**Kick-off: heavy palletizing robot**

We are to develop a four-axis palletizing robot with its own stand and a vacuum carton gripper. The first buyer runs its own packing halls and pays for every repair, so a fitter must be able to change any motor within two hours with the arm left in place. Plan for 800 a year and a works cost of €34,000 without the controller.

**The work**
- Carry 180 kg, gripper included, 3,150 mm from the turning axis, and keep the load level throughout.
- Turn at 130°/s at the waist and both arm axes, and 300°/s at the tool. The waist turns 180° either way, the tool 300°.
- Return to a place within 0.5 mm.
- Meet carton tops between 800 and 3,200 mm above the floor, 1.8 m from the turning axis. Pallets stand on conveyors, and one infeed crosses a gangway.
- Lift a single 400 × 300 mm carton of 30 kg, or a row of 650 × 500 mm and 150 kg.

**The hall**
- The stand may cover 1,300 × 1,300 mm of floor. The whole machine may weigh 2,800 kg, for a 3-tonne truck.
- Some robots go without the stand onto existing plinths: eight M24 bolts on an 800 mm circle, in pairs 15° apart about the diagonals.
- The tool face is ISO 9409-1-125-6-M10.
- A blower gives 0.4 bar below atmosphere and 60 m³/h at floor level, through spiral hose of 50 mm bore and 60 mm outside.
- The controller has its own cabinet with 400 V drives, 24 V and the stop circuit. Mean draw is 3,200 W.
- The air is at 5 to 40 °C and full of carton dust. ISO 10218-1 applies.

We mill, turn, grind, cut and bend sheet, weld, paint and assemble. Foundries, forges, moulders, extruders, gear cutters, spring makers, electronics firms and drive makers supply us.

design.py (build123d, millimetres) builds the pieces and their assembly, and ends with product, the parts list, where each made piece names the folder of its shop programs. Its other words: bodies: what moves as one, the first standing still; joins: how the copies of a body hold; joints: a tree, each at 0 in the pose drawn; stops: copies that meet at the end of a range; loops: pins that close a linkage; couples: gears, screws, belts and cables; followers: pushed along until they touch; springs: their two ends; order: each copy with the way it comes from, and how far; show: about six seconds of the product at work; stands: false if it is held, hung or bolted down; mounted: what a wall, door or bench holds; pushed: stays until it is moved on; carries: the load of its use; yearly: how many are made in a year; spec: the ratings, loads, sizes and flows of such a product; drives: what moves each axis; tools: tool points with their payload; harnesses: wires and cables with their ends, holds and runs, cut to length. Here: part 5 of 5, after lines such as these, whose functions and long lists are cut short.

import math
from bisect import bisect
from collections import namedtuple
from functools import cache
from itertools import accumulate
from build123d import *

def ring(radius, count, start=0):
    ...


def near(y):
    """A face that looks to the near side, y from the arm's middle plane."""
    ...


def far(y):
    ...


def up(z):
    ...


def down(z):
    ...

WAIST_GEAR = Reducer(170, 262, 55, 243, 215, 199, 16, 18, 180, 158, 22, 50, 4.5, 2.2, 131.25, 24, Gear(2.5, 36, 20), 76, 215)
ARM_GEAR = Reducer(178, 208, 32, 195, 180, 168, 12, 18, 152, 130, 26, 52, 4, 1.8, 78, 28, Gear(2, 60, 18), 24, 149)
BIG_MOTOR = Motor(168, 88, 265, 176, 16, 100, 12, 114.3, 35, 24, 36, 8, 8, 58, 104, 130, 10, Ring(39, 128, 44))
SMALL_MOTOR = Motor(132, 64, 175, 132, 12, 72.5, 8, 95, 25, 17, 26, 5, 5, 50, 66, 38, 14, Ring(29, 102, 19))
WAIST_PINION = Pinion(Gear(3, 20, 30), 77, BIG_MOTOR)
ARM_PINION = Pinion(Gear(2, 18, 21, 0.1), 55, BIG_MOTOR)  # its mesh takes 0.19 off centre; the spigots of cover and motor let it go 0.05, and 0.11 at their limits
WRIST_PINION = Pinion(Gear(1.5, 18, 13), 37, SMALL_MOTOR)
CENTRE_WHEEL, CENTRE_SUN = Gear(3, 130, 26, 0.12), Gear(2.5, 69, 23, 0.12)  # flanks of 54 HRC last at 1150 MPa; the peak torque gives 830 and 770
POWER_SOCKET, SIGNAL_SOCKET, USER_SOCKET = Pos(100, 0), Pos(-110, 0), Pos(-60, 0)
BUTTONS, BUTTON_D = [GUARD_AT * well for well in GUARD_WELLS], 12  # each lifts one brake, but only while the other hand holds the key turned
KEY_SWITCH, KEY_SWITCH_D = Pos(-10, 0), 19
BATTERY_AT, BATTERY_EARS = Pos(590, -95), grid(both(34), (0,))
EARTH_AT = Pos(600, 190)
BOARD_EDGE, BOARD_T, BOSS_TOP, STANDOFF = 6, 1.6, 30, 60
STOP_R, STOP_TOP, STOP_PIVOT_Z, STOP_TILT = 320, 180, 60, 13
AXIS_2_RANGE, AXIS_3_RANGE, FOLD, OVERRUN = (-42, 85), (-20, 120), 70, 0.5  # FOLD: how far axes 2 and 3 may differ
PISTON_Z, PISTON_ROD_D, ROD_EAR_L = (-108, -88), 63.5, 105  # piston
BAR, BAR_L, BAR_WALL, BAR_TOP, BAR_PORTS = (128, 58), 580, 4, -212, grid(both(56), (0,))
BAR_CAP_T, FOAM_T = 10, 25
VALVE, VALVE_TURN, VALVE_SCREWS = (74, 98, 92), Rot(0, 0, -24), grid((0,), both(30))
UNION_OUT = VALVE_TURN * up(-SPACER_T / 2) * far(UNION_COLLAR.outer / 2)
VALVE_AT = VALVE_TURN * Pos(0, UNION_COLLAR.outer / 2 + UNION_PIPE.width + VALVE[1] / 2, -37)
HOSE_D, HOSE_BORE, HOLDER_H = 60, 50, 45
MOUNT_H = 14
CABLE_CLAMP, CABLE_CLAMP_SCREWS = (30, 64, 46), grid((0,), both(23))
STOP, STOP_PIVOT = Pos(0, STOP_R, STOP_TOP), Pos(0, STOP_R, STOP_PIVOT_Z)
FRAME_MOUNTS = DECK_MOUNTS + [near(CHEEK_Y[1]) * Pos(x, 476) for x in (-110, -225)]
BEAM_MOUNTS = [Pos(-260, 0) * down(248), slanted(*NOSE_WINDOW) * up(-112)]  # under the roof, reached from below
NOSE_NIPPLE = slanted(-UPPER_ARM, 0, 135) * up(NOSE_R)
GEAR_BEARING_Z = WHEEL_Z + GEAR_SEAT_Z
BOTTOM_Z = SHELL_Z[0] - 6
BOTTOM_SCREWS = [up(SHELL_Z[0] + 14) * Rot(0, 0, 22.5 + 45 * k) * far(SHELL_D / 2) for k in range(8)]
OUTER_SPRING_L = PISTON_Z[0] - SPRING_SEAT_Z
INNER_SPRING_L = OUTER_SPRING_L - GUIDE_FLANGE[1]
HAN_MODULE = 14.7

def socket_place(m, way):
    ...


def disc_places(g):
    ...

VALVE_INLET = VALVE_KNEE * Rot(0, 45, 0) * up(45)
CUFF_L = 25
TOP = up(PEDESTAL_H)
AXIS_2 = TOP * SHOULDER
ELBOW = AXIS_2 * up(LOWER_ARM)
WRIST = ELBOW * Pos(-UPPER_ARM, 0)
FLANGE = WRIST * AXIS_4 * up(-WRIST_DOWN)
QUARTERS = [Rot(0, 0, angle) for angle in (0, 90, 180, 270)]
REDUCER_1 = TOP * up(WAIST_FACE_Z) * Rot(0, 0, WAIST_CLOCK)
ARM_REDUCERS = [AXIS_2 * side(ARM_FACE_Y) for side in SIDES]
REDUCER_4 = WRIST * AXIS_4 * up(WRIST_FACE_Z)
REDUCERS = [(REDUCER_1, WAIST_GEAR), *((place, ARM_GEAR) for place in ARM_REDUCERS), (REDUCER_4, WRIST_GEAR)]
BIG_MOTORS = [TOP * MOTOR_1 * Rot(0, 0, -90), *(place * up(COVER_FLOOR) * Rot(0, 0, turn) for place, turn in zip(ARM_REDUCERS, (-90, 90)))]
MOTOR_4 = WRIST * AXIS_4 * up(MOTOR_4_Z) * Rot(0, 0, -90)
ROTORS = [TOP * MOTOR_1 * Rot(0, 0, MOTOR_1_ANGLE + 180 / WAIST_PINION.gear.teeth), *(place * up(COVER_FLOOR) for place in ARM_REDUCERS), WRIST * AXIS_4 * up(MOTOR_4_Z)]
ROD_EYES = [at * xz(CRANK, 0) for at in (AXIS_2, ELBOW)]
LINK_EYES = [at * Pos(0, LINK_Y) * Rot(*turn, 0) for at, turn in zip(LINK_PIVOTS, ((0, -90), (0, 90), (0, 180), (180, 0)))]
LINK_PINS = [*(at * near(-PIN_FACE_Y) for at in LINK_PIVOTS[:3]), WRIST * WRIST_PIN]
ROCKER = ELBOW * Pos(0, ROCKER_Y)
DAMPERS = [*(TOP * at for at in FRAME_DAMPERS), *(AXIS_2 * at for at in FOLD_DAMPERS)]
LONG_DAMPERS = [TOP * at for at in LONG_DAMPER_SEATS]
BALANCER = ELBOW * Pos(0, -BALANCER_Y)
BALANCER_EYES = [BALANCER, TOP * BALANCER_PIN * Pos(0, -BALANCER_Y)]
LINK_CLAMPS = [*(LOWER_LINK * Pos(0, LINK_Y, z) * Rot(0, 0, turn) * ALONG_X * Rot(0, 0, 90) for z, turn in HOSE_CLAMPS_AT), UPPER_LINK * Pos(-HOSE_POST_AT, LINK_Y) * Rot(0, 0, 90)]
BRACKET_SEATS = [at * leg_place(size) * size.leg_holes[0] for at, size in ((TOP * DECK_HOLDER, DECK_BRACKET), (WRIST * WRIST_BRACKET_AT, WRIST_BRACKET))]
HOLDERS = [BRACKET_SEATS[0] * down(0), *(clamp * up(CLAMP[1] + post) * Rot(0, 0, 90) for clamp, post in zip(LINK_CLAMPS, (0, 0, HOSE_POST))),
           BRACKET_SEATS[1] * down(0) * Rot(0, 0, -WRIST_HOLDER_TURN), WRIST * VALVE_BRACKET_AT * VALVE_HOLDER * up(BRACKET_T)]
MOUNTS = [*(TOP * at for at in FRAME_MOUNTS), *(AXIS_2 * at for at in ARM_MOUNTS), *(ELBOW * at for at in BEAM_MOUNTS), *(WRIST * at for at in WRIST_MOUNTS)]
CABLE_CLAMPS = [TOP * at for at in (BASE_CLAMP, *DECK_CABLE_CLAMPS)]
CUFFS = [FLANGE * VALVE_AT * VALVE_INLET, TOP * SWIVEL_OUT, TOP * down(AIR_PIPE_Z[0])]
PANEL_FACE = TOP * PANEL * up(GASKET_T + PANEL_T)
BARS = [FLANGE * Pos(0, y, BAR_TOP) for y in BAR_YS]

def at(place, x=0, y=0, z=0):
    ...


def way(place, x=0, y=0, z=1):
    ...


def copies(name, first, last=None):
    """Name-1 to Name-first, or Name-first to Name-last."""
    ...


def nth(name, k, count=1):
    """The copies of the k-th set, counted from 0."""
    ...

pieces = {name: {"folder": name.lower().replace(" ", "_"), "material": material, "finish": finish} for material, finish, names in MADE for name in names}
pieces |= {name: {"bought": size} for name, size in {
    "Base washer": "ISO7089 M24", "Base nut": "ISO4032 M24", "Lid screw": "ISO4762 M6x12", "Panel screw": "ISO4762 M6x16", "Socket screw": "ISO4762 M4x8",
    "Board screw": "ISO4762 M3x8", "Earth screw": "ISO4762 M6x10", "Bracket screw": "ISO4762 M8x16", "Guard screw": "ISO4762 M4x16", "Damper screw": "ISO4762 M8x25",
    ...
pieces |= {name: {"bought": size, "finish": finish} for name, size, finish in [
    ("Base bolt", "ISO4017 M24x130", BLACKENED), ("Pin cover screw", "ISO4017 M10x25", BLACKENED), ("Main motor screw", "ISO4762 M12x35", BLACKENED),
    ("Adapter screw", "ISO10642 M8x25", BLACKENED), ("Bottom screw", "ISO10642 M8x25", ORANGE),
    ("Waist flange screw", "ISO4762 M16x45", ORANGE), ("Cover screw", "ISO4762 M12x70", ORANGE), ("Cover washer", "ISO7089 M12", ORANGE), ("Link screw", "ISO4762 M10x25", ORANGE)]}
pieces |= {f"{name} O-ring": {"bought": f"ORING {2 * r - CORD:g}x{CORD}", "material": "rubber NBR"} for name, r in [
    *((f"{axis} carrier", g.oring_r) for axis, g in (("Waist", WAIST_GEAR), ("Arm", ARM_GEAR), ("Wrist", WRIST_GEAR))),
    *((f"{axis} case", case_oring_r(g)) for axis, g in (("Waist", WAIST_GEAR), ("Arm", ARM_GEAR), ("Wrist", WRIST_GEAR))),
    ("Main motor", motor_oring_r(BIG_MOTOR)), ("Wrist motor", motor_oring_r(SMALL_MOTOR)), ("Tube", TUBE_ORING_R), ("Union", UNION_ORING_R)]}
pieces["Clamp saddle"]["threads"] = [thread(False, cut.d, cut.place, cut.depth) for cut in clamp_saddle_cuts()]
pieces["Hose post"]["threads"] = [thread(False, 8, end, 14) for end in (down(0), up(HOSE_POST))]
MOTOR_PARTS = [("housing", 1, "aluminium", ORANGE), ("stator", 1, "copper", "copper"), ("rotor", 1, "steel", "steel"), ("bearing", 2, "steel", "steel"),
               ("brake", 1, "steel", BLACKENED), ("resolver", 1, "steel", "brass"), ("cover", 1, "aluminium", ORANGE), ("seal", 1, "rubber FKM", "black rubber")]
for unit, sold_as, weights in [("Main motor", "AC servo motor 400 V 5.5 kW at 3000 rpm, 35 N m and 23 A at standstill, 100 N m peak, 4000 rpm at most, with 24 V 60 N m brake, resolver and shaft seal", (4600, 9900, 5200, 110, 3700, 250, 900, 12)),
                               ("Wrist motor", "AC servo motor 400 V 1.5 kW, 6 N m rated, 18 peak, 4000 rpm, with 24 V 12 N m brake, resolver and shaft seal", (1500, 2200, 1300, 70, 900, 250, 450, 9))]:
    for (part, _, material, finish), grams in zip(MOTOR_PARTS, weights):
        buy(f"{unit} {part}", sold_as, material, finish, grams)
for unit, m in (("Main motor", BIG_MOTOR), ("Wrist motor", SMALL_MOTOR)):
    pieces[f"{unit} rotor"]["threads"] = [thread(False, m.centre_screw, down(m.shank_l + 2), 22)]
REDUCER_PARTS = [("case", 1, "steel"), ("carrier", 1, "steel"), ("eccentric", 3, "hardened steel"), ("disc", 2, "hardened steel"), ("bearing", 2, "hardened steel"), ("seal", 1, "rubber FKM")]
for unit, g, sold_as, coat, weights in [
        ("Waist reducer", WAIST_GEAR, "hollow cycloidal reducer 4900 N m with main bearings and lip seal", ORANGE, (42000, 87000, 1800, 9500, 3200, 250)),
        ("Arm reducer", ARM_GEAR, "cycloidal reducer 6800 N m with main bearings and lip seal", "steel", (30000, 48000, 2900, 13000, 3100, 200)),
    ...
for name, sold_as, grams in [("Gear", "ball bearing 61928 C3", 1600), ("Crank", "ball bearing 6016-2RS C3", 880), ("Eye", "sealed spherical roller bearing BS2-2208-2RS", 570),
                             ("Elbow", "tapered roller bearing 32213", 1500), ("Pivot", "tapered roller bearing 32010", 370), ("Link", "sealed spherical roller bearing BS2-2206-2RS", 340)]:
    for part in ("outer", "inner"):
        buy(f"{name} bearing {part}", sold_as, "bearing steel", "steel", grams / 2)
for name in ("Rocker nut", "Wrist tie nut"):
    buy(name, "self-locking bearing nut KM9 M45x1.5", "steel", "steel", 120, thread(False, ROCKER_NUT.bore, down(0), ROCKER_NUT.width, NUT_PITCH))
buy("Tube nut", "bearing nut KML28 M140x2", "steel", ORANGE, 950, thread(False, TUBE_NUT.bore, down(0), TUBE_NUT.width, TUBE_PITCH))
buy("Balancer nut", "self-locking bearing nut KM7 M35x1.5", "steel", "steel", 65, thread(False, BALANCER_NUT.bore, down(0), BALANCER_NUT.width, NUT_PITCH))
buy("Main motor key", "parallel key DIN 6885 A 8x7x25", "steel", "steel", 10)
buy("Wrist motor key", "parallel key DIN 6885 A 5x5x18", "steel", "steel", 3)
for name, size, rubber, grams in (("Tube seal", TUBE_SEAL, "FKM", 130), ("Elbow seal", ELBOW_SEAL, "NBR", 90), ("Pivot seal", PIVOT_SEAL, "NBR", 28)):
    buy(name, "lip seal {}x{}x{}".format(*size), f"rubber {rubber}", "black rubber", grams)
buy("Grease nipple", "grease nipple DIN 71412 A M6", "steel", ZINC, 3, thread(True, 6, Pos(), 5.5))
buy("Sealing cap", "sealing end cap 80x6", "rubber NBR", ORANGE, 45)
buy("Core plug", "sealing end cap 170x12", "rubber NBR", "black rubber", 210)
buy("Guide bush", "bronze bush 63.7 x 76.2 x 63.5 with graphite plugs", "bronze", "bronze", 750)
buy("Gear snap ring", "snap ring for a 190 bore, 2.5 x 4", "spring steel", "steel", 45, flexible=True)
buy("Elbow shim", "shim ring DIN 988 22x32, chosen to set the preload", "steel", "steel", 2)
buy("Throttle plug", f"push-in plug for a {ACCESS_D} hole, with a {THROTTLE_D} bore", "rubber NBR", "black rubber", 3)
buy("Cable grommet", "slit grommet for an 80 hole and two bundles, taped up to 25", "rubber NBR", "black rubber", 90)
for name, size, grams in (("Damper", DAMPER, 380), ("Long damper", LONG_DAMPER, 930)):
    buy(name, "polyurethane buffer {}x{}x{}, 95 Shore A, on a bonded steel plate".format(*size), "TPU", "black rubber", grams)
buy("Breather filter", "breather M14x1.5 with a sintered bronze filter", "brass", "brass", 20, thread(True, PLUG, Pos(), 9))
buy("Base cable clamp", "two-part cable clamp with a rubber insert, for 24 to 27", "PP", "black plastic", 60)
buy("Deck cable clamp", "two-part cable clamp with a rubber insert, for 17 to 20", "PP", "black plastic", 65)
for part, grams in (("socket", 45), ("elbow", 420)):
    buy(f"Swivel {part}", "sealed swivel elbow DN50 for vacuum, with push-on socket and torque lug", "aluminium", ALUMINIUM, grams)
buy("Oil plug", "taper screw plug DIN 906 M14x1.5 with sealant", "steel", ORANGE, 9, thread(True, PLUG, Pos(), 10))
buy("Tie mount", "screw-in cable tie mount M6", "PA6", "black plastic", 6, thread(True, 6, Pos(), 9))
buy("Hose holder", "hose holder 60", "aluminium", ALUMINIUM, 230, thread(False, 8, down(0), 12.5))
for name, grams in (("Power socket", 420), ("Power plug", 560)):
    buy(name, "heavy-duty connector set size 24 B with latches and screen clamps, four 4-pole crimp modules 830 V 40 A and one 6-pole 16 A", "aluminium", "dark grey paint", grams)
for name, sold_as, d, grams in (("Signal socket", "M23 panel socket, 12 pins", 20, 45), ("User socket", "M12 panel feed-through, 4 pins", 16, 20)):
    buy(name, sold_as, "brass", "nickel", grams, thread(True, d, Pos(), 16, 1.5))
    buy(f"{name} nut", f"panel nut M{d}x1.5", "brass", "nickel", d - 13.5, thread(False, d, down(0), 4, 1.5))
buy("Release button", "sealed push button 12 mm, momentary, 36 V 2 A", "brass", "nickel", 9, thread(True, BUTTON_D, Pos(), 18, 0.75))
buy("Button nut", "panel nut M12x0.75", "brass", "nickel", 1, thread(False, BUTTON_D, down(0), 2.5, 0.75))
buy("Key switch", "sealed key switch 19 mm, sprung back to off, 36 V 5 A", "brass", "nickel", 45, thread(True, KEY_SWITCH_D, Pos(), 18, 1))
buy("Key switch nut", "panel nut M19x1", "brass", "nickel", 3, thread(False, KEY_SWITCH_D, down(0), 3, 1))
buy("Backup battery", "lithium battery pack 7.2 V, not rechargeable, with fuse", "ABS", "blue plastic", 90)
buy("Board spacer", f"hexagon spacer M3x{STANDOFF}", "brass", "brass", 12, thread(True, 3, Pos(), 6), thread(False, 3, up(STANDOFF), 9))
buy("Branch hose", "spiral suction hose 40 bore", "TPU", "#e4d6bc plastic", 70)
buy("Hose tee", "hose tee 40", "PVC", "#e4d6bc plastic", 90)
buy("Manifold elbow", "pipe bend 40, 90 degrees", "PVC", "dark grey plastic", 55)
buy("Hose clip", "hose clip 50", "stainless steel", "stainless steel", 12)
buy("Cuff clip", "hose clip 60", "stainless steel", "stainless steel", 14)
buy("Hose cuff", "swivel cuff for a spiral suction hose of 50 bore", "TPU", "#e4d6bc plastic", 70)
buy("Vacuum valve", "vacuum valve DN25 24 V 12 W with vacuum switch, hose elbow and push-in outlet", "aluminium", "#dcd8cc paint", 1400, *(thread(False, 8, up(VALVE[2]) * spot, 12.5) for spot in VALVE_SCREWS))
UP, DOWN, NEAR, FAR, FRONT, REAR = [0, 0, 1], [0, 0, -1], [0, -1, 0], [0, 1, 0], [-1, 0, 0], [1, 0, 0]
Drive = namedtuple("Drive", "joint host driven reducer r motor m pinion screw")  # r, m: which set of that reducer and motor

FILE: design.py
DRIVES = [Drive("axis 1", "frame", "base", "Waist reducer", 0, "Main motor", 0, "Waist pinion-1", "Waist pinion screw-1"),
          Drive("axis 2", "frame", "lower arm", "Arm reducer", 0, "Main motor", 1, "Arm pinion-1", "Arm pinion screw-1"),
          Drive("axis 3", "frame", "crank", "Arm reducer", 1, "Main motor", 2, "Arm pinion-2", "Arm pinion screw-2"),
          Drive("axis 4", "wrist", "tool", "Wrist reducer", 0, "Wrist motor", 0, "Wrist pinion-1", "Wrist pinion screw-1")]


def reducer_copies(d, *parts):
    return [copy for part, count, _ in REDUCER_PARTS if part in parts or not parts for copy in nth(f"{d.reducer} {part}", d.r, count)]


def motor_copies(d, *parts):
    return [copy for part, count, *_ in MOTOR_PARTS if part in parts or not parts for copy in nth(f"{d.motor} {part}", d.m, count)]


def link_pivot(k):
    return [f"{name}-{k}" for name in ("Link pin", "Link bearing inner", "Pin washer", "Link screw")]


def rod_pivot(k):
    return [f"Rod pin-{k}", f"Eye bearing inner-{k}", f"Pin cover-{k}", f"Pin cover screw-{k}", *nth("Rod spacer", k - 1, 2)]


def link_clamp(k):
    return [f"Clamp saddle-{k}", f"Clamp cap-{k}", *nth("Clamp screw", k - 1, 2), f"Holder stud-{k}", f"Hose holder-{k + 1}"]


GRIPPER = {"Gripper spacer": 1, "Tool dowel": 1, "Adapter plate": 1, "Tool screw": 6, "Gripper girder": 1, "Gripper manifold": 1, "Adapter screw": 8, "Girder end plate": 2,
           "End plate screw": 8, "Bar hanger": 8, "Hanger stud": 8, "Hanger washer": 8, "Hanger screw": 8, "Suction bar": 4, "Bar end cap": 8, "End cap screw": 16, "Foam pad": 4,
           "Throttle plug": 8, "Hose nipple": 4, "Branch hose": 4, "Hose tee": 2, "Hose clip": 8, "Manifold elbow": 1}
bodies = {
    "base": ["Base-1"],
    "frame": ["Frame-1", "Waist carrier O-ring-1", *copies("Waist flange screw", 18), "Cable tube-1", "Tube liner-1", "Tube nut-1", "Gear bearing inner-1",
              *copies("Oil plug", 6), *copies("Arm carrier O-ring", 2), *copies("Gear cover", 2), *copies("Cover screw", 36), *copies("Cover washer", 36),
              "Tube O-ring-1", *copies("Damper", 2), *copies("Damper screw", 2), *copies("Long damper", 2), *copies("Damper screw", 6, 9),
              *copies("Deck cable clamp", 2), *copies("Cable clamp screw", 3, 6), "Swivel elbow-1", "Pipe screw-3", "Hose cuff-2", "Cuff clip-2",
              *link_pivot(1), "Balancer pin-1", "Eye bearing inner-4", "Balancer nut-2", "Pin cover-3", "Pin cover screw-3", *copies("Tie mount", 4),
              "Deck bracket-1", *copies("Bracket screw", 3, 5), "Hose holder-1"],
    "stop pin": ["Stop pin-1"],
    "centre gear": ["Centre gear-1", "Gear bearing outer-1", "Gear snap ring-1"],
    "lower arm": ["Lower arm-1", "Arm case O-ring-1", *nth("Arm case screw", 0, 18), "Crank bearing outer-1", *copies("Elbow bearing outer", 2), *copies("Tie mount", 5, 8),
                  *copies("Elbow seal", 2), *copies("Pivot seal", 2), *copies("Grease nipple", 2), *copies("Damper", 3, 5), *copies("Damper screw", 3, 5)],
    "crank": ["Crank-1", "Core plug-1", "Arm case O-ring-2", *nth("Arm case screw", 1, 18), "Crank bearing inner-1", *rod_pivot(1)],
    "parallel rod": ["Parallel rod-1", *copies("Eye bearing outer", 2)],
    "upper arm": ["Upper arm-1", *rod_pivot(2), *copies("Elbow bearing inner", 2), "Near journal-1", "Far journal-1", "Elbow tie screw-1", "Elbow spacer-1", "Elbow shim-1", *copies("Pivot bearing inner", 2),
                  "Nose spacer-1", "Rocker nut-1", "Eye bearing inner-3", "Balancer nut-1", *copies("Pivot bearing outer", 3, 4), *copies("Pivot seal", 4, 5), "Grease nipple-4", *copies("Tie mount", 9, 10)],
    "rocker": ["Rocker-1", *copies("Pivot bearing outer", 2), "Pivot seal-3", "Grease nipple-3", "Sealing cap-3", *link_pivot(2), *link_pivot(3)],
    "lower link": ["Lower link tube-1", *copies("Link eye", 2), *copies("Link bearing outer", 2), *copies("Thrust ring", 2), *link_clamp(1), *link_clamp(2)],
    "upper link": ["Upper link tube-1", *copies("Link eye", 3, 4), *copies("Link bearing outer", 3, 4), *copies("Thrust ring", 3, 4), *link_clamp(3), "Hose post-1", "Holder stud-4"],
    "balancer": ["Balancer head-1", "Balancer shell-1", "Balancer bottom-1", "Rod guard-1", "Guide bush-1", "Eye bearing outer-3", "Sealing cap-1", "Outer spring-1", "Inner spring-1",
                 "Spring guide-1", *copies("Bottom screw", 8), "Breather filter-1", "Grease nipple-5"],
    "balancer rod": ["Piston-1", "Piston sleeve-1", "Piston rod-1", "Piston bolt-1", "Ear stud-1", "Rod ear-1", "Eye bearing outer-4", "Sealing cap-2"],
    "wrist": ["Wrist housing-1", "Wrist journal-1", "Wrist tie nut-1", *copies("Pivot bearing inner", 3, 4), *copies("Sealing cap", 4, 5),
              "Oil plug-9", "Wrist spacer-1", "Wrist carrier O-ring-1", *copies("Wrist flange screw", 9), *link_pivot(4), "Tie mount-11", "Wrist bracket-1", *copies("Wrist bracket screw", 3), *copies("Hose holder", 5, 6),
              "Valve bracket-1", *copies("Valve bracket screw", 4), "Vacuum valve-1", *copies("Valve screw", 2), "Hose cuff-1", "Cuff clip-1", "Union pipe-1", "Union collar-1", *copies("Union O-ring", 2)],
    "tool": ["Tool flange-1", "Wrist case O-ring-1", *copies("Wrist case screw", 9), "Oil plug-7", *(copy for name, count in GRIPPER.items() for copy in copies(name, count))]}


def hinge(name, on, moves, place, axis=NEAR, **more):
    return {"name": name, "type": "hinge", "on": on, "moves": moves, "at": at(place), "axis": axis, **more}


# Each range is that of its axis alone; the controller and the dampers on the lower arm also keep axes 2 and 3 within 70 degrees of one another
# Joints without a range go only as far as their loop takes them: elbow and rod 70 degrees each way, the balancer's rod 309 out
joints = [
    hinge("axis 1", "base", "frame", REDUCER_1, UP, range=[-180, 180]),
    hinge("axis 2", "frame", "lower arm", ARM_REDUCERS[0], range=list(AXIS_2_RANGE), after={"axis 3": 20}),
    hinge("axis 3", "frame", "crank", ARM_REDUCERS[1], range=list(AXIS_3_RANGE), after={"axis 2": 50}),
    hinge("elbow", "lower arm", "upper arm", ELBOW),
    hinge("rod foot", "crank", "parallel rod", ROD_EYES[0]),
    hinge("rocker pivot", "upper arm", "rocker", ROCKER),
    hinge("lower link foot", "frame", "lower link", LINK_EYES[0]),
    hinge("upper link root", "rocker", "upper link", LINK_EYES[2]),
    hinge("wrist pivot", "upper arm", "wrist", WRIST),
    hinge("axis 4", "wrist", "tool", REDUCER_4, UP, range=[-300, 300]),
    hinge("balancer pivot", "upper arm", "balancer", BALANCER),
    {"name": "balancer stroke", "type": "slide", "on": "balancer", "moves": "balancer rod", "at": at(BALANCER, z=BOTTOM_Z), "axis": DOWN},
    hinge("waist stop", "base", "stop pin", TOP * STOP_PIVOT, range=[0, 2 * STOP_TILT])]
loops = [{"between": pair, "at": at(place), "axis": NEAR} for pair, place in [
    (["parallel rod", "upper arm"], ROD_EYES[1]), (["lower link", "rocker"], LINK_EYES[1]), (["upper link", "wrist"], LINK_EYES[3]), (["balancer rod", "frame"], BALANCER_EYES[1])]]

couples, joins = [], []
for d, (place, g), rotor, size in zip(DRIVES, REDUCERS, ROTORS, (WAIST_PINION, ARM_PINION, ARM_PINION, WRIST_PINION)):
    axis = NEAR if g is ARM_GEAR else UP
    cranks, discs, case = (reducer_copies(d, part) for part in ("eccentric", "disc", "case"))
    shafts, plates, spin = [f"{d.joint} eccentric {k}" for k in (1, 2, 3)], [f"{d.joint} disc {k}" for k in (1, 2)], f"{d.joint} rotor"
    bodies[d.driven] += case
    bodies[d.host] += [*reducer_copies(d, "carrier", "bearing", "seal"), *motor_copies(d, "housing", "stator", "bearing", "seal", "brake", "resolver", "cover"),
                       *nth(f"{d.motor} O-ring", d.m), *nth(f"{d.motor} screw", d.m, 4)]
    bodies |= {name: [copy] for name, copy in zip(shafts + plates, cranks + discs)} | {spin: [*motor_copies(d, "rotor"), d.pinion, d.screw, *nth(f"{d.motor} key", d.m)]}
    joints += [hinge(name, d.host, name, place * spot, axis) for name, spot in zip(shafts, ring(g.crank_r, 3))]
    joints += [hinge(name, shafts[0], name, place * Pos(g.crank_r, 0) * spot, axis) for name, spot in zip(plates, disc_places(g))] + [hinge(spin, d.host, spin, rotor, axis)]
    couples += [{"follows": name, "drive": d.joint, "ratio": g.pins if g is WAIST_GEAR else -g.pins, "between": [copy, *case], "unit": True} for name, copy in zip(plates, discs)]
    couples += [{"follows": name, "drive": plates[0], "ratio": -1, "between": [copy, discs[0]], "unit": True} for name, copy in zip(shafts, cranks)]
    if g is WAIST_GEAR:
        joints.append(hinge("centre gear", d.host, "centre gear", TOP * up(GEAR_BEARING_Z), axis))
        couples += [{"follows": "centre gear", "drive": shafts[0], "ratio": -g.spur.teeth / CENTRE_SUN.teeth, "between": ["Centre gear-1", cranks[0]]},
                    {"follows": spin, "drive": "centre gear", "ratio": -CENTRE_WHEEL.teeth / size.gear.teeth, "between": [d.pinion, "Centre gear-1"]}]
    else:
        couples.append({"follows": spin, "drive": shafts[0], "ratio": -g.spur.teeth / size.gear.teeth, "between": [d.pinion, cranks[0]]})


def join(how, firsts, seconds):
    joins.extend([a, b, how] for a, b in zip(firsts, seconds))


def twice(names):
    return [name for name in names for _ in range(2)]


LEGS = copies("Pedestal leg", 4)
join("weld", LEGS, copies("Pedestal foot", 4))  # all welds are MAG fillet or butt seams
join("weld", copies("Pedestal gusset", 8) * 2, twice(LEGS) + twice(copies("Pedestal foot", 4)))
join("weld", copies("Pedestal rail", 8) * 2, LEGS * 2 + (LEGS[1:] + LEGS[:1]) * 2)
join("weld", LEGS + copies("Pedestal rail", 5, 8), ["Pedestal top-1"] * 8)
join("weld", copies("Link eye", 4), twice(["Lower link tube-1", "Upper link tube-1"]))
join("weld", ["Balancer head-1", "Rod guard-1", "Pipe strap-1"], ["Balancer shell-1", "Balancer bottom-1", "Air pipe-1"])
join("press", ["Tube seal-1", "Gear bearing outer-1", "Gear bearing inner-1", "Crank bearing inner-1", "Guide bush-1", "Balancer pin-1", "Tool dowel-1", "Stop dowel-1", "Core plug-1"],
     ["Base-1", "Centre gear-1", "Cable tube-1", "Crank-1", "Balancer bottom-1", "Frame-1", "Gripper spacer-1", "Base-1", "Crank-1"])
join("press", copies("Eye bearing outer", 4), ["Parallel rod-1", "Parallel rod-1", "Balancer head-1", "Rod ear-1"])
join("press", copies("Eye bearing inner", 4), ["Rod pin-1", "Rod pin-2", "Near journal-1", "Balancer pin-1"])
join("press", [*copies("Rod pin", 2), "Near journal-1", "Far journal-1", "Nose spacer-1", "Wrist journal-1"], ["Crank-1", *["Upper arm-1"] * 4, "Wrist housing-1"])
join("press", copies("Elbow bearing outer", 2), twice(["Lower arm-1"]))
join("press", copies("Pivot bearing outer", 4), twice(["Rocker-1", "Upper arm-1"]))
join("press", copies("Elbow seal", 2) + copies("Pivot seal", 5), [*["Lower arm-1"] * 4, "Rocker-1", *["Upper arm-1"] * 2])
join("press", copies("Thrust ring", 4), copies("Link eye", 4))
join("press", copies("Link bearing outer", 4) + copies("Link bearing inner", 4), copies("Link eye", 4) + copies("Link pin", 4))
join("press", copies("Link pin", 4), ["Frame-1", "Rocker-1", "Rocker-1", "Wrist housing-1"])
join("press", copies("Sealing cap", 5), ["Balancer head-1", "Rod ear-1", "Rocker-1", "Wrist housing-1", "Wrist housing-1"])
join("press", [*copies("Throttle plug", 8), "Cable grommet-1"], [*twice(copies("Suction bar", 4)), "Base-1"])
join("press", [*copies("Hose cuff", 3), *twice(["Union pipe-1"])], ["Vacuum valve-1", "Swivel elbow-1", "Air pipe-1", "Union collar-1", "Vacuum valve-1"])
join("glue", ["Swivel socket-1"], ["Air pipe-1"])
join("snap", ["Gear snap ring-1", "Tube liner-1", "Piston sleeve-1"], ["Centre gear-1", "Cable tube-1", "Piston-1"])
join("glue", copies("Hose nipple", 4) + copies("Hose tee", 2), copies("Suction bar", 4) + ["Gripper manifold-1"] * 2)
join("glue", twice(["Manifold elbow-1"]), ["Gripper manifold-1", "Adapter plate-1"])
join("press", copies("Branch hose", 4) * 2, copies("Hose nipple", 4) + twice(copies("Hose tee", 2)))
join("clamp", [*copies("Hose clip", 8), *copies("Cuff clip", 3)], [*copies("Branch hose", 4) * 2, *copies("Hose cuff", 3)])
join("glue", copies("Foam pad", 4), copies("Suction bar", 4))
# The gripper's end plates, end caps, spacer and the screws that enter its vacuum rooms are bedded in sealant


def put(names, source=None, travel=60):
    return {"put": [names] if isinstance(names, str) else names, **({"from": source, "travel": travel} if source else {})}


def group(name, steps, source, travel):
    return [{"group": name, "steps": steps}, put(f"@{name}", source, travel)]


def bearing(name, k):
    return [f"{name} bearing outer-{k}", f"{name} bearing inner-{k}"]


def fit_motor(k):
    d, rotor = DRIVES[k], ROTORS[k]
    inward = way(rotor, z=-1)
    steps = [put(motor_copies(d)), *group(f"pinion {k + 1}", [put(d.pinion), put(nth(f"{d.motor} key", d.m), way(rotor, 1, 0, 0), 30)], inward, 60),
             put(d.screw, inward, 150), put(nth(f"{d.motor} O-ring", d.m), inward, 110)]
    return [*group(f"motor {k + 1}", steps, way(rotor), 140), put(nth(f"{d.motor} screw", d.m, 4), way(rotor), 300)]


def fit_reducer(k, name, source, travel):
    d, place = DRIVES[k], REDUCERS[k][0]
    rings = [put(nth(f"{name} {part} O-ring", d.r), way(place, z=z), 30) for part, z in (("carrier", 1), ("case", -1))]
    return group(f"reducer {k + 1}", [put(reducer_copies(d)), *rings], source, travel)


def fit_arm_gear(k, side):
    return [*fit_reducer(k + 1, "Arm", side, 220), put(nth("Arm case screw", k, 18), side, 240),
            put(nth("Gear cover", k), side), put(nth("Cover washer", k, 18), side), put(nth("Cover screw", k, 18), side, 120), put(nth("Oil plug", k + 1, 2), side)]


def fit_link_pin(k):
    """A C-frame press backs the bearing's inner ring while the pin goes in."""
    tip, back = way(LINK_PINS[k - 1]), way(LINK_PINS[k - 1], z=-1)
    return [put(f"Link pin-{k}", back, 95), put(f"Pin washer-{k}", tip, 20), put(f"Link screw-{k}", tip, 35)]


def fit_dampers(first, last):
    return [put(f"{name}-{k}", way(DAMPERS[k - 1]), 80) for k in range(first, last + 1) for name in ("Damper", "Damper screw")]


def fit_link(name, tube_copy, first, ends, source, clamps):
    pair = first, first + 1
    eyes = [put(f"Link eye-{k}", end) for k, end in zip(pair, ends)]
    rings = [put(names, way(LINK_PINS[k - 1], z=z)) for k in pair for names, z in ((bearing("Link", k), 1), (f"Thrust ring-{k}", -1))]
    return [*group(name, [put(tube_copy), *eyes, *rings, *clamps], source, 120), *(step for k in pair for step in fit_link_pin(k))]


def fit_clamp(k):
    out, back = way(LINK_CLAMPS[k - 1]), way(LINK_CLAMPS[k - 1], z=-1)
    post = [put("Hose post-1", out), put("Holder stud-4", out)] if k == 3 else []
    return [*group(f"hose clamp {k}", [put(f"Clamp saddle-{k}"), put(f"Holder stud-{k}", out), *post, put(f"Hose holder-{k + 1}", out)], out, 50),
            put(f"Clamp cap-{k}", back, 40), put(nth("Clamp screw", k - 1, 2), back, 42)]


def fit_cuff(k):
    return group(f"cuff {k}", [put(f"Hose cuff-{k}"), put(f"Cuff clip-{k}", way(CUFFS[k - 1], z=-1))], way(CUFFS[k - 1]), 40)


def fit_branch(k):
    hoses = [step for j, side in enumerate((NEAR, FAR), 2 * k + 1)
             for step in (put(f"Hose clip-{j + 4}", side), put(f"Branch hose-{j}", side), put(f"Hose clip-{j}", DOWN))]
    return group(f"branch {k + 1}", [put(nth("Hose tee", k)), *hoses], REAR, 60)


def fit_bar(k):
    ends = [step for j, end in enumerate((REAR, FRONT)) for step in (put(nth("Bar end cap", 2 * k + j), end), put(nth("End cap screw", 2 * k + j, 2), end))]
    return group(f"bar {k + 1}", [put(nth("Suction bar", k)), put(nth("Hose nipple", k), UP), *ends], DOWN, 80)


order = [
    *group("pedestal", [put("Pedestal top-1"), put(LEGS, DOWN), *(put(f"Pedestal rail-{k + 1}", way(QUARTERS[k % 4], 0, 1, 0), 200) for k in range(7, -1, -1)),
                        put(copies("Pedestal foot", 4), DOWN), *(put(f"Pedestal gusset-{k + 1}", way(QUARTERS[(k // 2 + k % 2) % 4], 1, 0, 0), 120) for k in range(8))], None, 0),
    put(copies("Guide sleeve", 2), UP),
    *group("base", [put("Base-1"), put("Oil plug-8", DOWN, 150), put("Stop pin-1", way(Rot(0, STOP_TILT, 0)), 180), put("Stop dowel-1", FAR, 140),
                    *group("frame", [put("Frame-1"),
                                     *group("cable tube", [put("Cable tube-1"), *group("centre gear", [put("Centre gear-1"), put(bearing("Gear", 1), UP), put("Gear snap ring-1", UP)], UP, 170),
                                                           put("Tube O-ring-1", UP)], DOWN, 150), put("Tube nut-1", UP), put("Tube liner-1", UP, 350),
                                     *fit_reducer(0, "Waist", DOWN, 220), put(copies("Waist flange screw", 18), DOWN, 200)], UP, 240),
                    put(copies("Waist case screw", 18), DOWN, 230), put("Tube seal-1", DOWN, 170)], UP, 60),
    put(copies("Base washer", 8), UP, 130), *({"put": nth("Base bolt", k, 4), "path": [[0, 0, 260], [0, y, 0]]} for k, y in enumerate((300, -300))),
    put(copies("Base washer", 9, 16), DOWN, 250), put(copies("Base nut", 8), DOWN, 250),
    put(copies("Oil plug", 2), UP), put("Zero bracket-1", NEAR, 120), put(copies("Bracket screw", 2), UP),
    *(put(f"Tie mount-{k + 1}", way(MOUNTS[k]), 30) for k in range(len(FRAME_MOUNTS))),
    put(["Base cable clamp-1", *copies("Deck cable clamp", 2)], UP, 200), put(copies("Cable clamp screw", 6), UP, 200),
    *group("air pipe", [put("Air pipe-1"), put("Pipe strap-1", DOWN)], DOWN, 600), put(copies("Pipe screw", 2), DOWN), *fit_cuff(3),
    put(["Swivel socket-1", "Swivel elbow-1"], UP), put("Pipe screw-3", UP), *fit_cuff(2),
    put("Balancer pin-1", NEAR, 180), put("Pin cover-3", FAR), put("Pin cover screw-3", FAR), *fit_dampers(1, 2),
    *(step for k, seat in enumerate(LONG_DAMPERS) for step in (put(nth("Long damper", k), way(seat)), put(copies("Damper screw", 6 + 2 * k, 7 + 2 * k), way(seat), 90))),
    *group("deck holder", [put("Deck bracket-1"), put("Hose holder-1", way(HOLDERS[0])), put("Bracket screw-5", way(BRACKET_SEATS[0]))], UP, 60), put(copies("Bracket screw", 3, 4), UP),
    *group("lower arm", [put("Lower arm-1"), put(copies("Tie mount", 5, 6), FAR), *fit_dampers(3, 5), put(copies("Grease nipple", 2), REAR),
                         *({"put": [f"Tie mount-{k}"], "path": [[-15, 0, 0], [0, 0, z], [120, 0, 0]]} for k, z in ((7, 80), (8, -75))),
                         *(put(names, side, 70) for k, side in ((1, NEAR), (2, FAR)) for names in (f"Pivot seal-{k}", bearing("Elbow", k), f"Elbow seal-{k}")),
                         *group("crank", [put("Crank-1"), put(bearing("Crank", 1), NEAR), put("Core plug-1", FAR, 110)], FAR, 120)], UP, 650),
    *fit_arm_gear(0, NEAR), *fit_arm_gear(1, FAR), *fit_motor(0), *fit_motor(1), *fit_motor(2),
    *group("upper arm", [put("Upper arm-1"), put("Tie mount-9", DOWN, 250), put("Tie mount-10", way(BEAM_MOUNTS[1]), 150), put("Nose spacer-1", NEAR, 130),
                         put(bearing("Pivot", 3), NEAR), put(bearing("Pivot", 4), FAR), put("Pivot seal-4", NEAR), put("Pivot seal-5", FAR), put("Grease nipple-4", way(NOSE_NIPPLE))], UP, 220),
    put("Far journal-1", FAR, 160), put("Elbow tie screw-1", FAR, 390), put("Elbow shim-1", NEAR, 230), put("Elbow spacer-1", NEAR, 230), put("Near journal-1", NEAR, 160),
    *group("wrist", [put("Wrist housing-1"), *fit_reducer(3, "Wrist", DOWN, 60), put(copies("Wrist flange screw", 9), DOWN, 100),
                     put("Tool flange-1", DOWN), put(copies("Wrist case screw", 9), DOWN), put("Oil plug-7", DOWN), put("Oil plug-9", FRONT),
                     *fit_motor(3), put("Tie mount-11", NEAR)], FRONT, 160),
    put("Wrist journal-1", NEAR, 260), put("Wrist spacer-1", FAR, 80), put("Wrist tie nut-1", FAR), put("Sealing cap-4", NEAR), put("Sealing cap-5", FAR),
    *group("rocker", [put("Rocker-1"), put(bearing("Pivot", 1), NEAR), put(bearing("Pivot", 2), FAR), put("Pivot seal-3", NEAR), put("Grease nipple-3", DOWN)], FAR, 130),
    put("Rocker nut-1", FAR), put("Sealing cap-3", FAR),
    *group("parallel rod", [put("Parallel rod-1"), put(bearing("Eye", 1), NEAR), put(bearing("Eye", 2), NEAR), put(["Rod spacer-1", "Rod spacer-3"], NEAR), put(["Rod spacer-2", "Rod spacer-4"], FAR)], REAR, 150),
    put("Rod pin-2", FAR, 185),  # the rod hangs on its upper pin, and is swung aside for the screw at the lower link's foot
    *fit_link("lower link", "Lower link tube-1", 1, (DOWN, UP), REAR, fit_clamp(1) + fit_clamp(2)), *fit_link("upper link", "Upper link tube-1", 3, (REAR, FRONT), UP, fit_clamp(3)),
    put("Rod pin-1", FAR, 185), put(copies("Pin cover", 2), NEAR), put(copies("Pin cover screw", 2), NEAR),
    # Head and shell, and bottom and guard, are welded and painted empty. A press squeezes the greased springs while the ear is screwed on; a split collar between ear and guard then holds them
    # until the balancer hangs, and again whenever the can is to come off
    *group("balancer", [put("Piston rod-1"), put("Piston-1", UP), put("Piston bolt-1", UP, 90), put("Piston sleeve-1", DOWN, 60), put("Outer spring-1", DOWN, 800), put("Inner spring-1", DOWN, 800),
                        *group("bottom", [put("Balancer bottom-1"), put("Rod guard-1", DOWN), put("Guide bush-1", DOWN, 250), put("Spring guide-1", UP)], DOWN, 420),
                        put("Ear stud-1", DOWN), put("Rod ear-1", DOWN),
                        *group("can", [put("Balancer shell-1"), put("Balancer head-1", UP), put("Breather filter-1", UP), put("Grease nipple-5", FAR)], UP, 660),
                        *(put(f"Bottom screw-{k}", way(screw)) for k, screw in enumerate(BOTTOM_SCREWS, 1)), put(bearing("Eye", 3), NEAR, 140), put(bearing("Eye", 4), NEAR)], NEAR, 160),
    put(copies("Balancer nut", 2), NEAR, 110), put(copies("Sealing cap", 2), NEAR, 100),
    put(copies("Board spacer", 4), UP, 200), put(["Measurement board-1", "Brake board-1", "Backup battery-1"], UP, 200), put(copies("Board screw", 10), UP, 200), put("Earth screw-1", UP, 200),
    put("Panel gasket-1", REAR, 100),
    *group("wrist holder", [put("Wrist bracket-1"), put("Hose holder-5", UP), put("Wrist bracket screw-3", DOWN)], NEAR, 60), put(copies("Wrist bracket screw", 2), NEAR),
    *group("spacer", [put("Gripper spacer-1"), put("Tool dowel-1", UP),
                      *group("collar", [put("Union collar-1"), put("Union O-ring-1", UP), put("Union O-ring-2", DOWN), put("Union pipe-1", way(UNION_OUT))], DOWN, 60)], DOWN, 60),
    *group("gripper frame", [put("Adapter plate-1"), put("Gripper girder-1", DOWN),
                             *group("manifold", [put("Gripper manifold-1"), put("Manifold elbow-1", FRONT)], DOWN, 60), put(copies("Adapter screw", 8), UP),
                             *(step for k, side in enumerate((NEAR, FAR)) for step in (put(nth("Girder end plate", k), side), put(nth("End plate screw", k, 4), side))),
                             *fit_branch(0), *fit_branch(1),
                             put(copies("Hanger stud", 8), DOWN), put(copies("Bar hanger", 8), DOWN)], DOWN, 160),
    put(copies("Tool screw", 6), DOWN, 230),
    *group("valve", [put("Valve bracket-1"), put("Hose holder-6", FAR), put("Valve bracket screw-4", NEAR), put("Vacuum valve-1", DOWN), put(copies("Valve screw", 2), UP)], way(UNION_OUT), 60),
    put(copies("Valve bracket screw", 3), FAR), *fit_cuff(1),
    *(step for k in range(4) for step in fit_bar(k)), put(copies("Hanger washer", 8), DOWN, 90), put(copies("Hanger screw", 8), DOWN, 90), put(copies("Throttle plug", 8), DOWN), put(copies("Foam pad", 4), DOWN),
    # the connector plate is wired while it is off: the crimped modules clip into their frame, and the other sockets are soldered
    *group("connector plate", [put("Connector plate-1"), put("Power socket-1", REAR), put(["Signal socket-1", "User socket-1", "Key switch-1", *copies("Release button", 4)], REAR), put(copies("Socket screw", 4), REAR, 120),
                               put(["Signal socket nut-1", "User socket nut-1", "Key switch nut-1", *copies("Button nut", 4)], FRONT), put("Button guard-1", REAR), put(copies("Guard screw", 2), REAR)], REAR, 110),
    put(copies("Panel screw", 10), REAR, 90),
    {"put": ["Cable grommet-1"], "path": [[25, 0, 0], [0, 0, 50], [60, 0, 0], [0, 0, 200]]},  # folded round the bundles
    put(["Lid gasket-1", "Hatch gasket-1"], UP), put(["Base lid-1", "Brake hatch-1"], UP), put(copies("Lid screw", 20), UP), put("Power plug-1", REAR, 60)]


# ================================================================ Wiring
# The controller stands in a cabinet of its own; it fuses every rail, and its stop circuit cuts the drives and lets the brakes fall.
# 400 V 3-phase from four drives, power socket: motors 1 to 3 (23 A at standstill, 66 A peak, 16.5 A rms over a cycle) by 4 mm2, motor 4 (3.5 A, 10 A peak) by 0.75.
# Each motor has a module of its own, and one servo cable with its brake's pair, which is jacketed from the deck to its plug. Through the waist its cores lie loose:
# they bear 800 degrees a metre and the thin signal cables over 400, where the upright stretch gives 390.
# Copper braid over the loose cores carries the screens on from the motors' metal plugs to the modules' frame; PE goes from that frame to the earth screw.
# 24 V 3 A and the LIFT output, power socket: brake board, and from it each brake. The key switch and a button in series put 24 V on one brake;
# FREED tells the controller that a brake is fed, and it won't start the drives if that is so without LIFT.
# 24 V 0.3 A and RS-485, signal socket: measurement board (7.2 V battery), and from it each resolver and thermistor by 8x0.08 in screened pairs; the screen ends on the board.
# 24 V 0.5 A, user socket: vacuum valve and its switch by 4x0.25.
def over(x, y, z):
    """A point measured from the base's underside."""
    return at(TOP, x, y, z)


def wire_end(copy, by, place, **more):
    return {"on": copy, "by": by, "at": at(place), "out": way(place), "row": way(place, 1, 0, 0), **more}


def tie(k, bundle):
    return {"tie": f"Tie mount-{k}", "at": at(MOUNTS[k - 1], z=MOUNT_H + bundle / 2), "along": way(MOUNTS[k - 1], 1, 0, 0)}


def clamped(k):
    return {"by": f"Deck cable clamp-{k - 1}" if k > 1 else "Base cable clamp-1", "at": at(CABLE_CLAMPS[k - 1], z=CABLE_CLAMP[2] / 2), "along": way(CABLE_CLAMPS[k - 1], 1, 0, 0)}


def jacket_end(k):
    """Just behind a clamp on the deck."""
    return {"by": "strip", "body": "frame", "at": at(CABLE_CLAMPS[k - 1], x=40, z=CABLE_CLAMP[2] / 2), "along": way(CABLE_CLAMPS[k - 1], 1, 0, 0)}


def braided(*via):
    return {"via": list(via), "cover": "braid"}


def motor_cores(k):
    """Net, where it starts, its pin in the M23 power insert (1, 2, earth, 4, 5, 6), section, colour, amps."""
    size, amps = (4, 16.5) if k < 4 else (0.75, 3.5)
    power = (f"U{k}", "1", "brown", amps), (f"V{k}", "2", "black", amps), (f"W{k}", "6", "grey", amps), ("PE", "3", "green-yellow", 0)
    return [*((net, f"drives.{4 * k - 4 + j}", pin, size, colour, load) for j, (net, pin, colour, load) in enumerate(power, 1)),
            (f"BRAKE{k}", f"brakes.{2 * k - 1}", "4", 0.5, "red", 0.8), ("GND", f"brakes.{2 * k}", "5", 0.5, "blue", 0.8)]


def jacket_pin(k, core):
    return "near jackets" if k < 3 else "far jackets", str(6 * (1 - k % 2) + core)


def motor_wires(k):
    return [[net, start, ".".join(jacket_pin(k, j)), f"{size} mm2 flex 600 V {colour}", amps] for j, (net, start, _, size, colour, amps) in enumerate(motor_cores(k), 1)]


def motor_cables(k):
    size, d = (4, 13) if k < 4 else (0.75, 8.5)
    signals = zip(("EXC", "RETURN", f"SIN{k}", "GND", f"COS{k}", "GND", f"PTC{k}", "GND", "GND"), ("white", "brown", "green", "yellow", "grey", "pink", "blue", "red", "screen"))
    return [{"kind": f"4x{size}+2x0.5 screened robot cable", "d": d, "from": jacket_pin(k, 1)[0], "to": f"power {k}",
             "cores": [[net, jacket_pin(k, j)[1], pin, f"{colour} {mm2} mm2", amps] for j, (net, _, pin, mm2, colour, amps) in enumerate(motor_cores(k), 1)]},
            {"kind": "8x0.08 screened robot cable", "from": f"input {k}", "to": f"resolver {k}",
             "cores": [[net, str(pin), str(pin), colour, 0.02] for pin, (net, colour) in enumerate(signals, 1)]}]


AXES = (1, 2, 3, 4)

MODULES = [PANEL_FACE * POWER_SOCKET * Pos(HAN_MODULE * (k - 2.5), 0) * down(-22) for k in range(6)]
MOTOR_PINS = {str(4 * k + pin): at(module, 3 * (-1) ** pin, 7.5 * (pin - 2.5)) for k, module in enumerate(MODULES[:4]) for pin in AXES}  # 9.6 apart
SIGNAL_PINS, USER_PINS = (PANEL_FACE * socket * down(-16) for socket in (SIGNAL_SOCKET, USER_SOCKET))
ANGLED_PLUGS = {"exit": DOWN, "row": REAR}, {}, {}, {"exit": [-0.8, 0, -0.6], "row": [0.6, 0, -0.8]}
MOTOR_ENDS = {f"{name} {k}": wire_end(motor_copies(d, "cover")[0], plug, place * socket_place(size, side), **angled)
              for k, d, place, size, angled in zip(AXES, DRIVES, [*BIG_MOTORS, MOTOR_4], [*[BIG_MOTOR] * 3, SMALL_MOTOR], ANGLED_PLUGS)
              for name, plug, side in (("power", "M23 6", 1), ("resolver", "M17 9", -1))}
VALVE_SOCKET = FLANGE * VALVE_AT * Pos(10, 0, 65) * far(VALVE[1] / 2)
TOOL_PLUG = WRIST * Pos(-425, 81, 290) * Rot(0, -37, 0)
USER_CABLE = {"kind": "4x0.25 robot cable",
              "cores": [["USER24V", "1", "1", "brown", 0.1], ["SUCK", "2", "2", "white", 0.5], ["USER0V", "3", "3", "blue", 0.6], ["HELD", "4", "4", "black", 0.02]]}

harnesses = [
    {"name": "Robot", "after": "Foam pad-4",
     "ends": {"drives": wire_end("Power socket-1", "ferrule", MODULES[1] * Pos(HAN_MODULE / 2, 0), pins=MOTOR_PINS), "user": wire_end("User socket-1", "solder", USER_PINS, pitch=2.5),
              "brakes": {"board": "Brake board-1", "ref": "J2"}, "tool": wire_end("Wrist bracket-1", "M12 4", TOOL_PLUG * down(0), mates="Gripper.robot"),
              **{f"input {k}": {"board": "Measurement board-1", "ref": f"J{k + 1}", "keyed": "numbered sleeves"} for k in AXES}, **MOTOR_ENDS,
              "near jackets": jacket_end(2), "far jackets": jacket_end(3)},
     "holds": {"base": clamped(1), "near deck": clamped(2), "far deck": clamped(3), "loop": tie(1, 22), "far cheek": tie(2, 19), "cheek rear": tie(3, 19), "cheek front": tie(4, 19),
               "foot": tie(5, 22), **{name: tie(k, 15) for k, name in enumerate(("hub", "shank", "head", "upper arm", "nose", "wrist"), 6)},
               "board": {"at": over(549, -110, 125), "along": FAR}, "motor 1": {"at": over(128, -325, 590), "along": [0.2, 0.2, 1]},
               "motor 2": {"at": over(-290, -615, 565), "along": [0, -0.4, 1]}, "motor 3": {"at": over(-310, 615, 565), "along": [0, 0.4, 1]},
               "motor 4": {"at": at(WRIST, -350, -150, -77), "along": [0.4, 0.3, 1]}},
     "runs": [braided("drives", 200, "base"), ["user", 200, "base"], braided("brakes", 360, over(545, 170, 160), over(560, 60, 125), "base"), braided("board", 170, "base"),
              *([f"input {k}", length, "board"] for k, length in zip(AXES, (130, 115, 115, 130))),
              # through the grommet, and up the waist, where they twist
              braided("base", 1115, over(418, -14, 66), over(200, -45, 45), over(60, -45, 70), over(16, -42, 220), over(10, -44, 440), "near deck"),
              braided("base", 1140, over(418, 14, 66), over(200, 50, 45), over(20, 50, 60), over(-32, 30, 220), over(-44, 0, 440), "far deck"),
              ["near deck", 40, "near jackets"], ["far deck", 40, "far jackets"],
              braided("near jackets", 345, over(2, -270, 515), over(60, -345, 495), "motor 1"),
              braided("near jackets", 345, over(-6, -320, 515), "cheek rear", 115, "cheek front", 300, over(-298, -490, 482), "motor 2"),
              braided("far jackets", 275, over(-250, -20, 545), over(-275, 50, 510), "far cheek", 524, over(-262, 400, 490), over(-285, 540, 500), "motor 3"),
              # a rolling loop under the shoulder, then inside both arms
              braided("far jackets", 175, "loop"),
              {"via": ["loop", 660, over(-420, -115, 482), over(-507, -120, 570), over(-420, -124, 656), over(-300, -127, 656), "foot"], "cover": "conduit 16"},
              braided("foot", 185, "hub", 630, *(at(AXIS_2, *p) for p in ((150, -130, 145), (88, -140, 215), (-10, -135, 315), (-5, -80, 460))), "shank", 465, "head",
                      670, *(at(ELBOW, *p) for p in ((-12, -5, -160), (-22, 0, -80), (-42, 0, 0), (-60, 0, 120), (-140, 0, 205))), "upper arm",
                      950, at(ELBOW, -500, 0, 205), at(ELBOW, -800, 0, 150), "nose",
                      620, *(at(WRIST, *p) for p in ((130, -15, -50), (105, -110, -95), (0, -190, -90))), "wrist", 256, at(WRIST, -300, -165, -170), "motor 4"),
              *([f"motor {k}", length, f"{name} {k}"] for name, lengths in (("power", (104, 96, 96, 145)), ("resolver", (115, 118, 118, 125))) for k, length in zip(AXES, lengths)),
              ["wrist", 770, *(at(WRIST, *p) for p in ((-215, -165, -120), (-140, -140, 20), (-130, -20, 115), (-300, 70, 150))), "tool"]],
     "wires": [wire for k in AXES for wire in motor_wires(k)],
     "cables": [*(cable for k in AXES for cable in motor_cables(k)),
                {**USER_CABLE, "from": "user", "to": "tool"}]},
    {"name": "Brake supply", "after": "Panel gasket-1",
     "ends": {"socket": wire_end("Power socket-1", "ferrule", MODULES[4] * Rot(0, 0, 90), pitch=7), "board": {"board": "Brake board-1", "ref": "J1"}},
     "runs": [{"via": ["socket", 220, over(600, 140, 150), over(585, 220, 150), "board"], "cover": "sleeve"}],
     "wires": [[net, f"socket.{pin}", f"board.{pin}", f"0.75 mm2 {colour}", 3] for pin, (net, colour) in enumerate((("+24V", "red"), ("LIFT", "white"), ("GND", "blue"), ("FREED", "yellow")), 1)]},
    {"name": "Release buttons", "after": "Panel gasket-1",
     "ends": {"board": {"board": "Brake board-1", "ref": "J3"},
              **{f"button {k}": wire_end(f"Release button-{k}", "solder", PANEL_FACE * spot * down(-18), pitch=4) for k, spot in zip(AXES, BUTTONS)}},
     "holds": {"fork": {"at": over(585, 196, 100), "along": FRONT}},
     "runs": [*([f"button {k}", 70, "fork"] for k in AXES), {"via": ["fork", 220, over(535, 205, 125), over(535, 270, 155), "board"], "cover": "sleeve"}],
     "wires": [[net, f"button {k}.{pin}", f"board.{2 * k - 2 + pin}", f"AWG24 {colour}", 0.8] for k in AXES for pin, net, colour in ((1, f"KEY{k}", "white"), (2, "ARMED", "orange"))]},
    {"name": "Release key", "after": "Panel gasket-1",
     "ends": {"key": wire_end("Key switch-1", "solder", PANEL_FACE * KEY_SWITCH * down(-30), pitch=6), "board": {"board": "Brake board-1", "ref": "J4"}},
     "runs": [{"via": ["key", 465, over(595, 10, 130), over(530, 150, 165), over(520, 280, 160), "board"], "cover": "sleeve"}],
     "wires": [[net, f"key.{pin}", f"board.{pin}", f"0.75 mm2 {colour}", 3] for pin, net, colour in ((1, "+24V", "red"), (2, "ARMED", "orange"))]},
    {"name": "Earth", "after": "Panel gasket-1",
     "ends": {"socket": wire_end("Power socket-1", "ferrule", MODULES[5] * Pos(10, 0)), "stud": {"on": "Earth screw-1", "by": "ring M6", "at": at(TOP * EARTH_AT, z=BOSS_TOP), "out": FRONT, "row": UP}},
     "runs": [["socket", 150, over(565, 165, 75), "stud"]], "wires": [["PE", "socket.1", "stud.1", "4 mm2 green-yellow"]]},
    {"name": "Serial link", "after": "Panel gasket-1",
     "ends": {"socket": wire_end("Signal socket-1", "solder", SIGNAL_PINS, pitch=2.5), "board": {"board": "Measurement board-1", "ref": "J1"}},
     "runs": [{"via": ["socket", 240, over(610, -110, 100), over(595, -215, 90), "board"], "cover": "twisted"}],
     "wires": [[net, f"socket.{pin}", f"board.{pin}", f"AWG24 {colour}", 0.3] for pin, (net, colour) in enumerate((("+24V", "red"), ("GND", "blue"), ("A", "white"), ("B", "green")), 1)]},
    {"name": "Battery", "after": "Panel gasket-1",
     "ends": {"pack": wire_end("Backup battery-1", "lead", TOP * BATTERY_AT * Pos(10, 0, BOSS_TOP + 22) * near(18), pitch=2.5), "board": {"board": "Measurement board-1", "ref": "J6"}},
     "runs": [["pack", 105, over(600, -175, 65), "board"]], "wires": [["BAT", "pack.1", "board.1", "AWG24 red", 0.1], ["GND", "pack.2", "board.2", "AWG24 black", 0.1]]},
    {"name": "Floor cable",  # its first length only; the signal and user cables come with the cabinet
     # Each motor's four cores and those of the brake circuit have a screen of their own inside the common one; all are clamped at the plug and at the drives.
     "ends": {"plug": wire_end("Power socket-1", "heavy-duty", PANEL_FACE * POWER_SOCKET * up(108), drawn="Power plug-1", amps=35), "cabinet": {"by": "open", "at": over(770, 220, -480), "out": UP}},
     "runs": [{"via": ["plug", 715, over(900, 125, -50), over(835, 175, -260), "cabinet"], "cover": "grey sleeve"}],
     "cables": [{"kind": "20x4 screened servo cable", "d": 28, "from": "plug", "to": "cabinet", "amps": 16.5}]}]

# The spiral suction hose comes from the cell's blower up the pedestal to the air pipe, and goes on from the swivel elbow from holder to holder; it may bend on a radius of its own diameter.
# Its last loop carries the valve's cable, and has both ends on the wrist. The other loops are cut for the axes' whole ranges, and so wider than one cell's
CUFF_ENDS = [cuff * up(CUFF_L) for cuff in CUFFS]
HOSE = {"kind": "white spiral suction hose", "d": HOSE_D}
HOSE_HOLDS = {name: {"by": f"Hose holder-{k}", "at": at(holder, z=HOLDER_H), "along": way(holder, 1, 0, 0)}
              for k, (name, holder) in enumerate(zip(("deck", "low", "high", "post", "wrist", "last"), HOLDERS), 1)}
harnesses += [
    {"name": "Blower",
     "ends": {"blower": {"by": "open", "at": [760, 60, HOSE_D / 2], "out": FRONT}, "pipe": wire_end("Air pipe-1", "fitting", CUFF_ENDS[2], drawn="Hose cuff-3")},
     "runs": [["blower", 2200, [150, 60, 60], [-110, 60, 520], "pipe"]], "cables": [{**HOSE, "from": "blower", "to": "pipe"}]},
    {"name": "Gripper",
     "ends": {"swivel": wire_end("Swivel elbow-1", "fitting", CUFF_ENDS[1], drawn="Hose cuff-2"), "inlet": wire_end("Vacuum valve-1", "fitting", CUFF_ENDS[0], drawn="Hose cuff-1"),
              "robot": wire_end("Wrist bracket-1", "M12 4", TOOL_PLUG, mates="Robot.tool"), "valve": wire_end("Vacuum valve-1", "M12 4", VALVE_SOCKET, exit=way(VALVE_AT, -0.8, 0, 0.6))},
     "holds": {**HOSE_HOLDS, "neck": {"tie": "Wrist bracket-1", "at": at(WRIST, -540, 86.3, 405), "along": FRONT}, "cuff": {"at": at(CUFF_ENDS[0], z=45), "along": way(CUFF_ENDS[0])}},
     "runs": [["swivel", 213, "deck", 1050, over(430, 310, 560), "low", 865, "high", 1650, at(ELBOW, 520, 400, 340), at(ELBOW, -100, 260, 570), "post", 1560, at(ELBOW, -1330, 230, 420), "wrist"],
              ["robot", 135, "neck", 305, at(WRIST, -590, 110, 470), at(WRIST, -570, 190, 480), "wrist"],
              {"via": ["wrist", 1200, *(at(WRIST, *p) for p in ((-880, 300, 460), (-1010, 280, 310), (-760, 210, 140))), "last", 176, "cuff"], "cover": "ties"},
              ["cuff", 45, "inlet"], ["cuff", 205, "valve"]],
     "cables": [{**HOSE, "from": "swivel", "to": "inlet"}, {**USER_CABLE, "from": "robot", "to": "valve"}]}]

product = {
    "name": "Four-axis palletizing robot with pedestal and vacuum gripper",
    "yearly": 800,
    "pieces": pieces, "bodies": bodies, "joins": joins, "joints": joints, "loops": loops, "couples": couples,
    "followers": [{"joint": "waist stop", "between": ["Stop pin-1", "Frame-1"], "pushed": True}],
    "stops": [{"joint": "waist stop", "at": end, "between": ["Stop pin-1", "Base-1"]} for end in (0, 2 * STOP_TILT)],
    "springs": [{"copy": name, "from": ["balancer", at(BALANCER, z=PISTON_Z[0] - long)], "to": ["balancer rod", at(BALANCER, z=PISTON_Z[0])]}
                for name, long in (("Outer spring-1", OUTER_SPRING_L), ("Inner spring-1", INNER_SPRING_L))],
    # motor torque x ratio (169.6, 173.3, 173.3 and 80) x 0.85; on axis 1 the reducer's rating is the limit
    # rated is what axes 1 to 3 bear for long while holding or moving slowly; at 3000 rpm it is half of that, so full speed under load is for the second or so that a move lasts
    # at full reach with 180 kg, axis 2 holds 4750 N m (7400 without its balancer) and axis 3 holds 3750
    "drives": [{"joint": d.joint, "by": motor_copies(d, "stator", "rotor"), "rated": rated, "peak": peak, "speed": speed, "brake": True}
               for d, (rated, peak, speed) in zip(DRIVES, [(4900, 12200, 130), (5150, 14700, 130), (5150, 14700, 130), (400, 1200, 300)])],
    "tools": [{"on": "Tool flange-1", "at": at(FLANGE), "payload_kg": 180}],
    "order": order, "harnesses": harnesses,
    "show": [{"move": {"axis 2": 32, "axis 3": 48}, "seconds": 1.2},
             {"move": {"axis 2": 8, "axis 3": 10}, "seconds": 1},
             {"move": {"axis 1": 95, "axis 4": 175}, "seconds": 1.4},
             {"move": {"axis 2": 58, "axis 3": 88}, "seconds": 1.3},
             {"move": {"axis 2": -10, "axis 3": 5}, "seconds": 1.2},
             {"move": {"axis 1": 0, "axis 2": 0, "axis 3": 0, "axis 4": 0}, "seconds": 1.3}],
    "carries": [{"on": copies("Suction bar", 4), "newtons": 1500}],
    "stands": False, "mounted": copies("Pedestal foot", 4),  # by the floor's sixteen M20 anchors
    "spec": {"grams": 2235000,
             "volts": 400, "watts": 3200, "mates": [["Tool flange-1", "PCD 125"], ["Base-1", "PCD 800"]],
             "flows": [{"of": "air", "bar": -0.4, "in": at(bar, z=-BAR[1] - FOAM_T / 2), "out": at(FLANGE * VALVE_AT * VALVE_INLET, z=-5), "bore": 1} for bar in BARS]}}
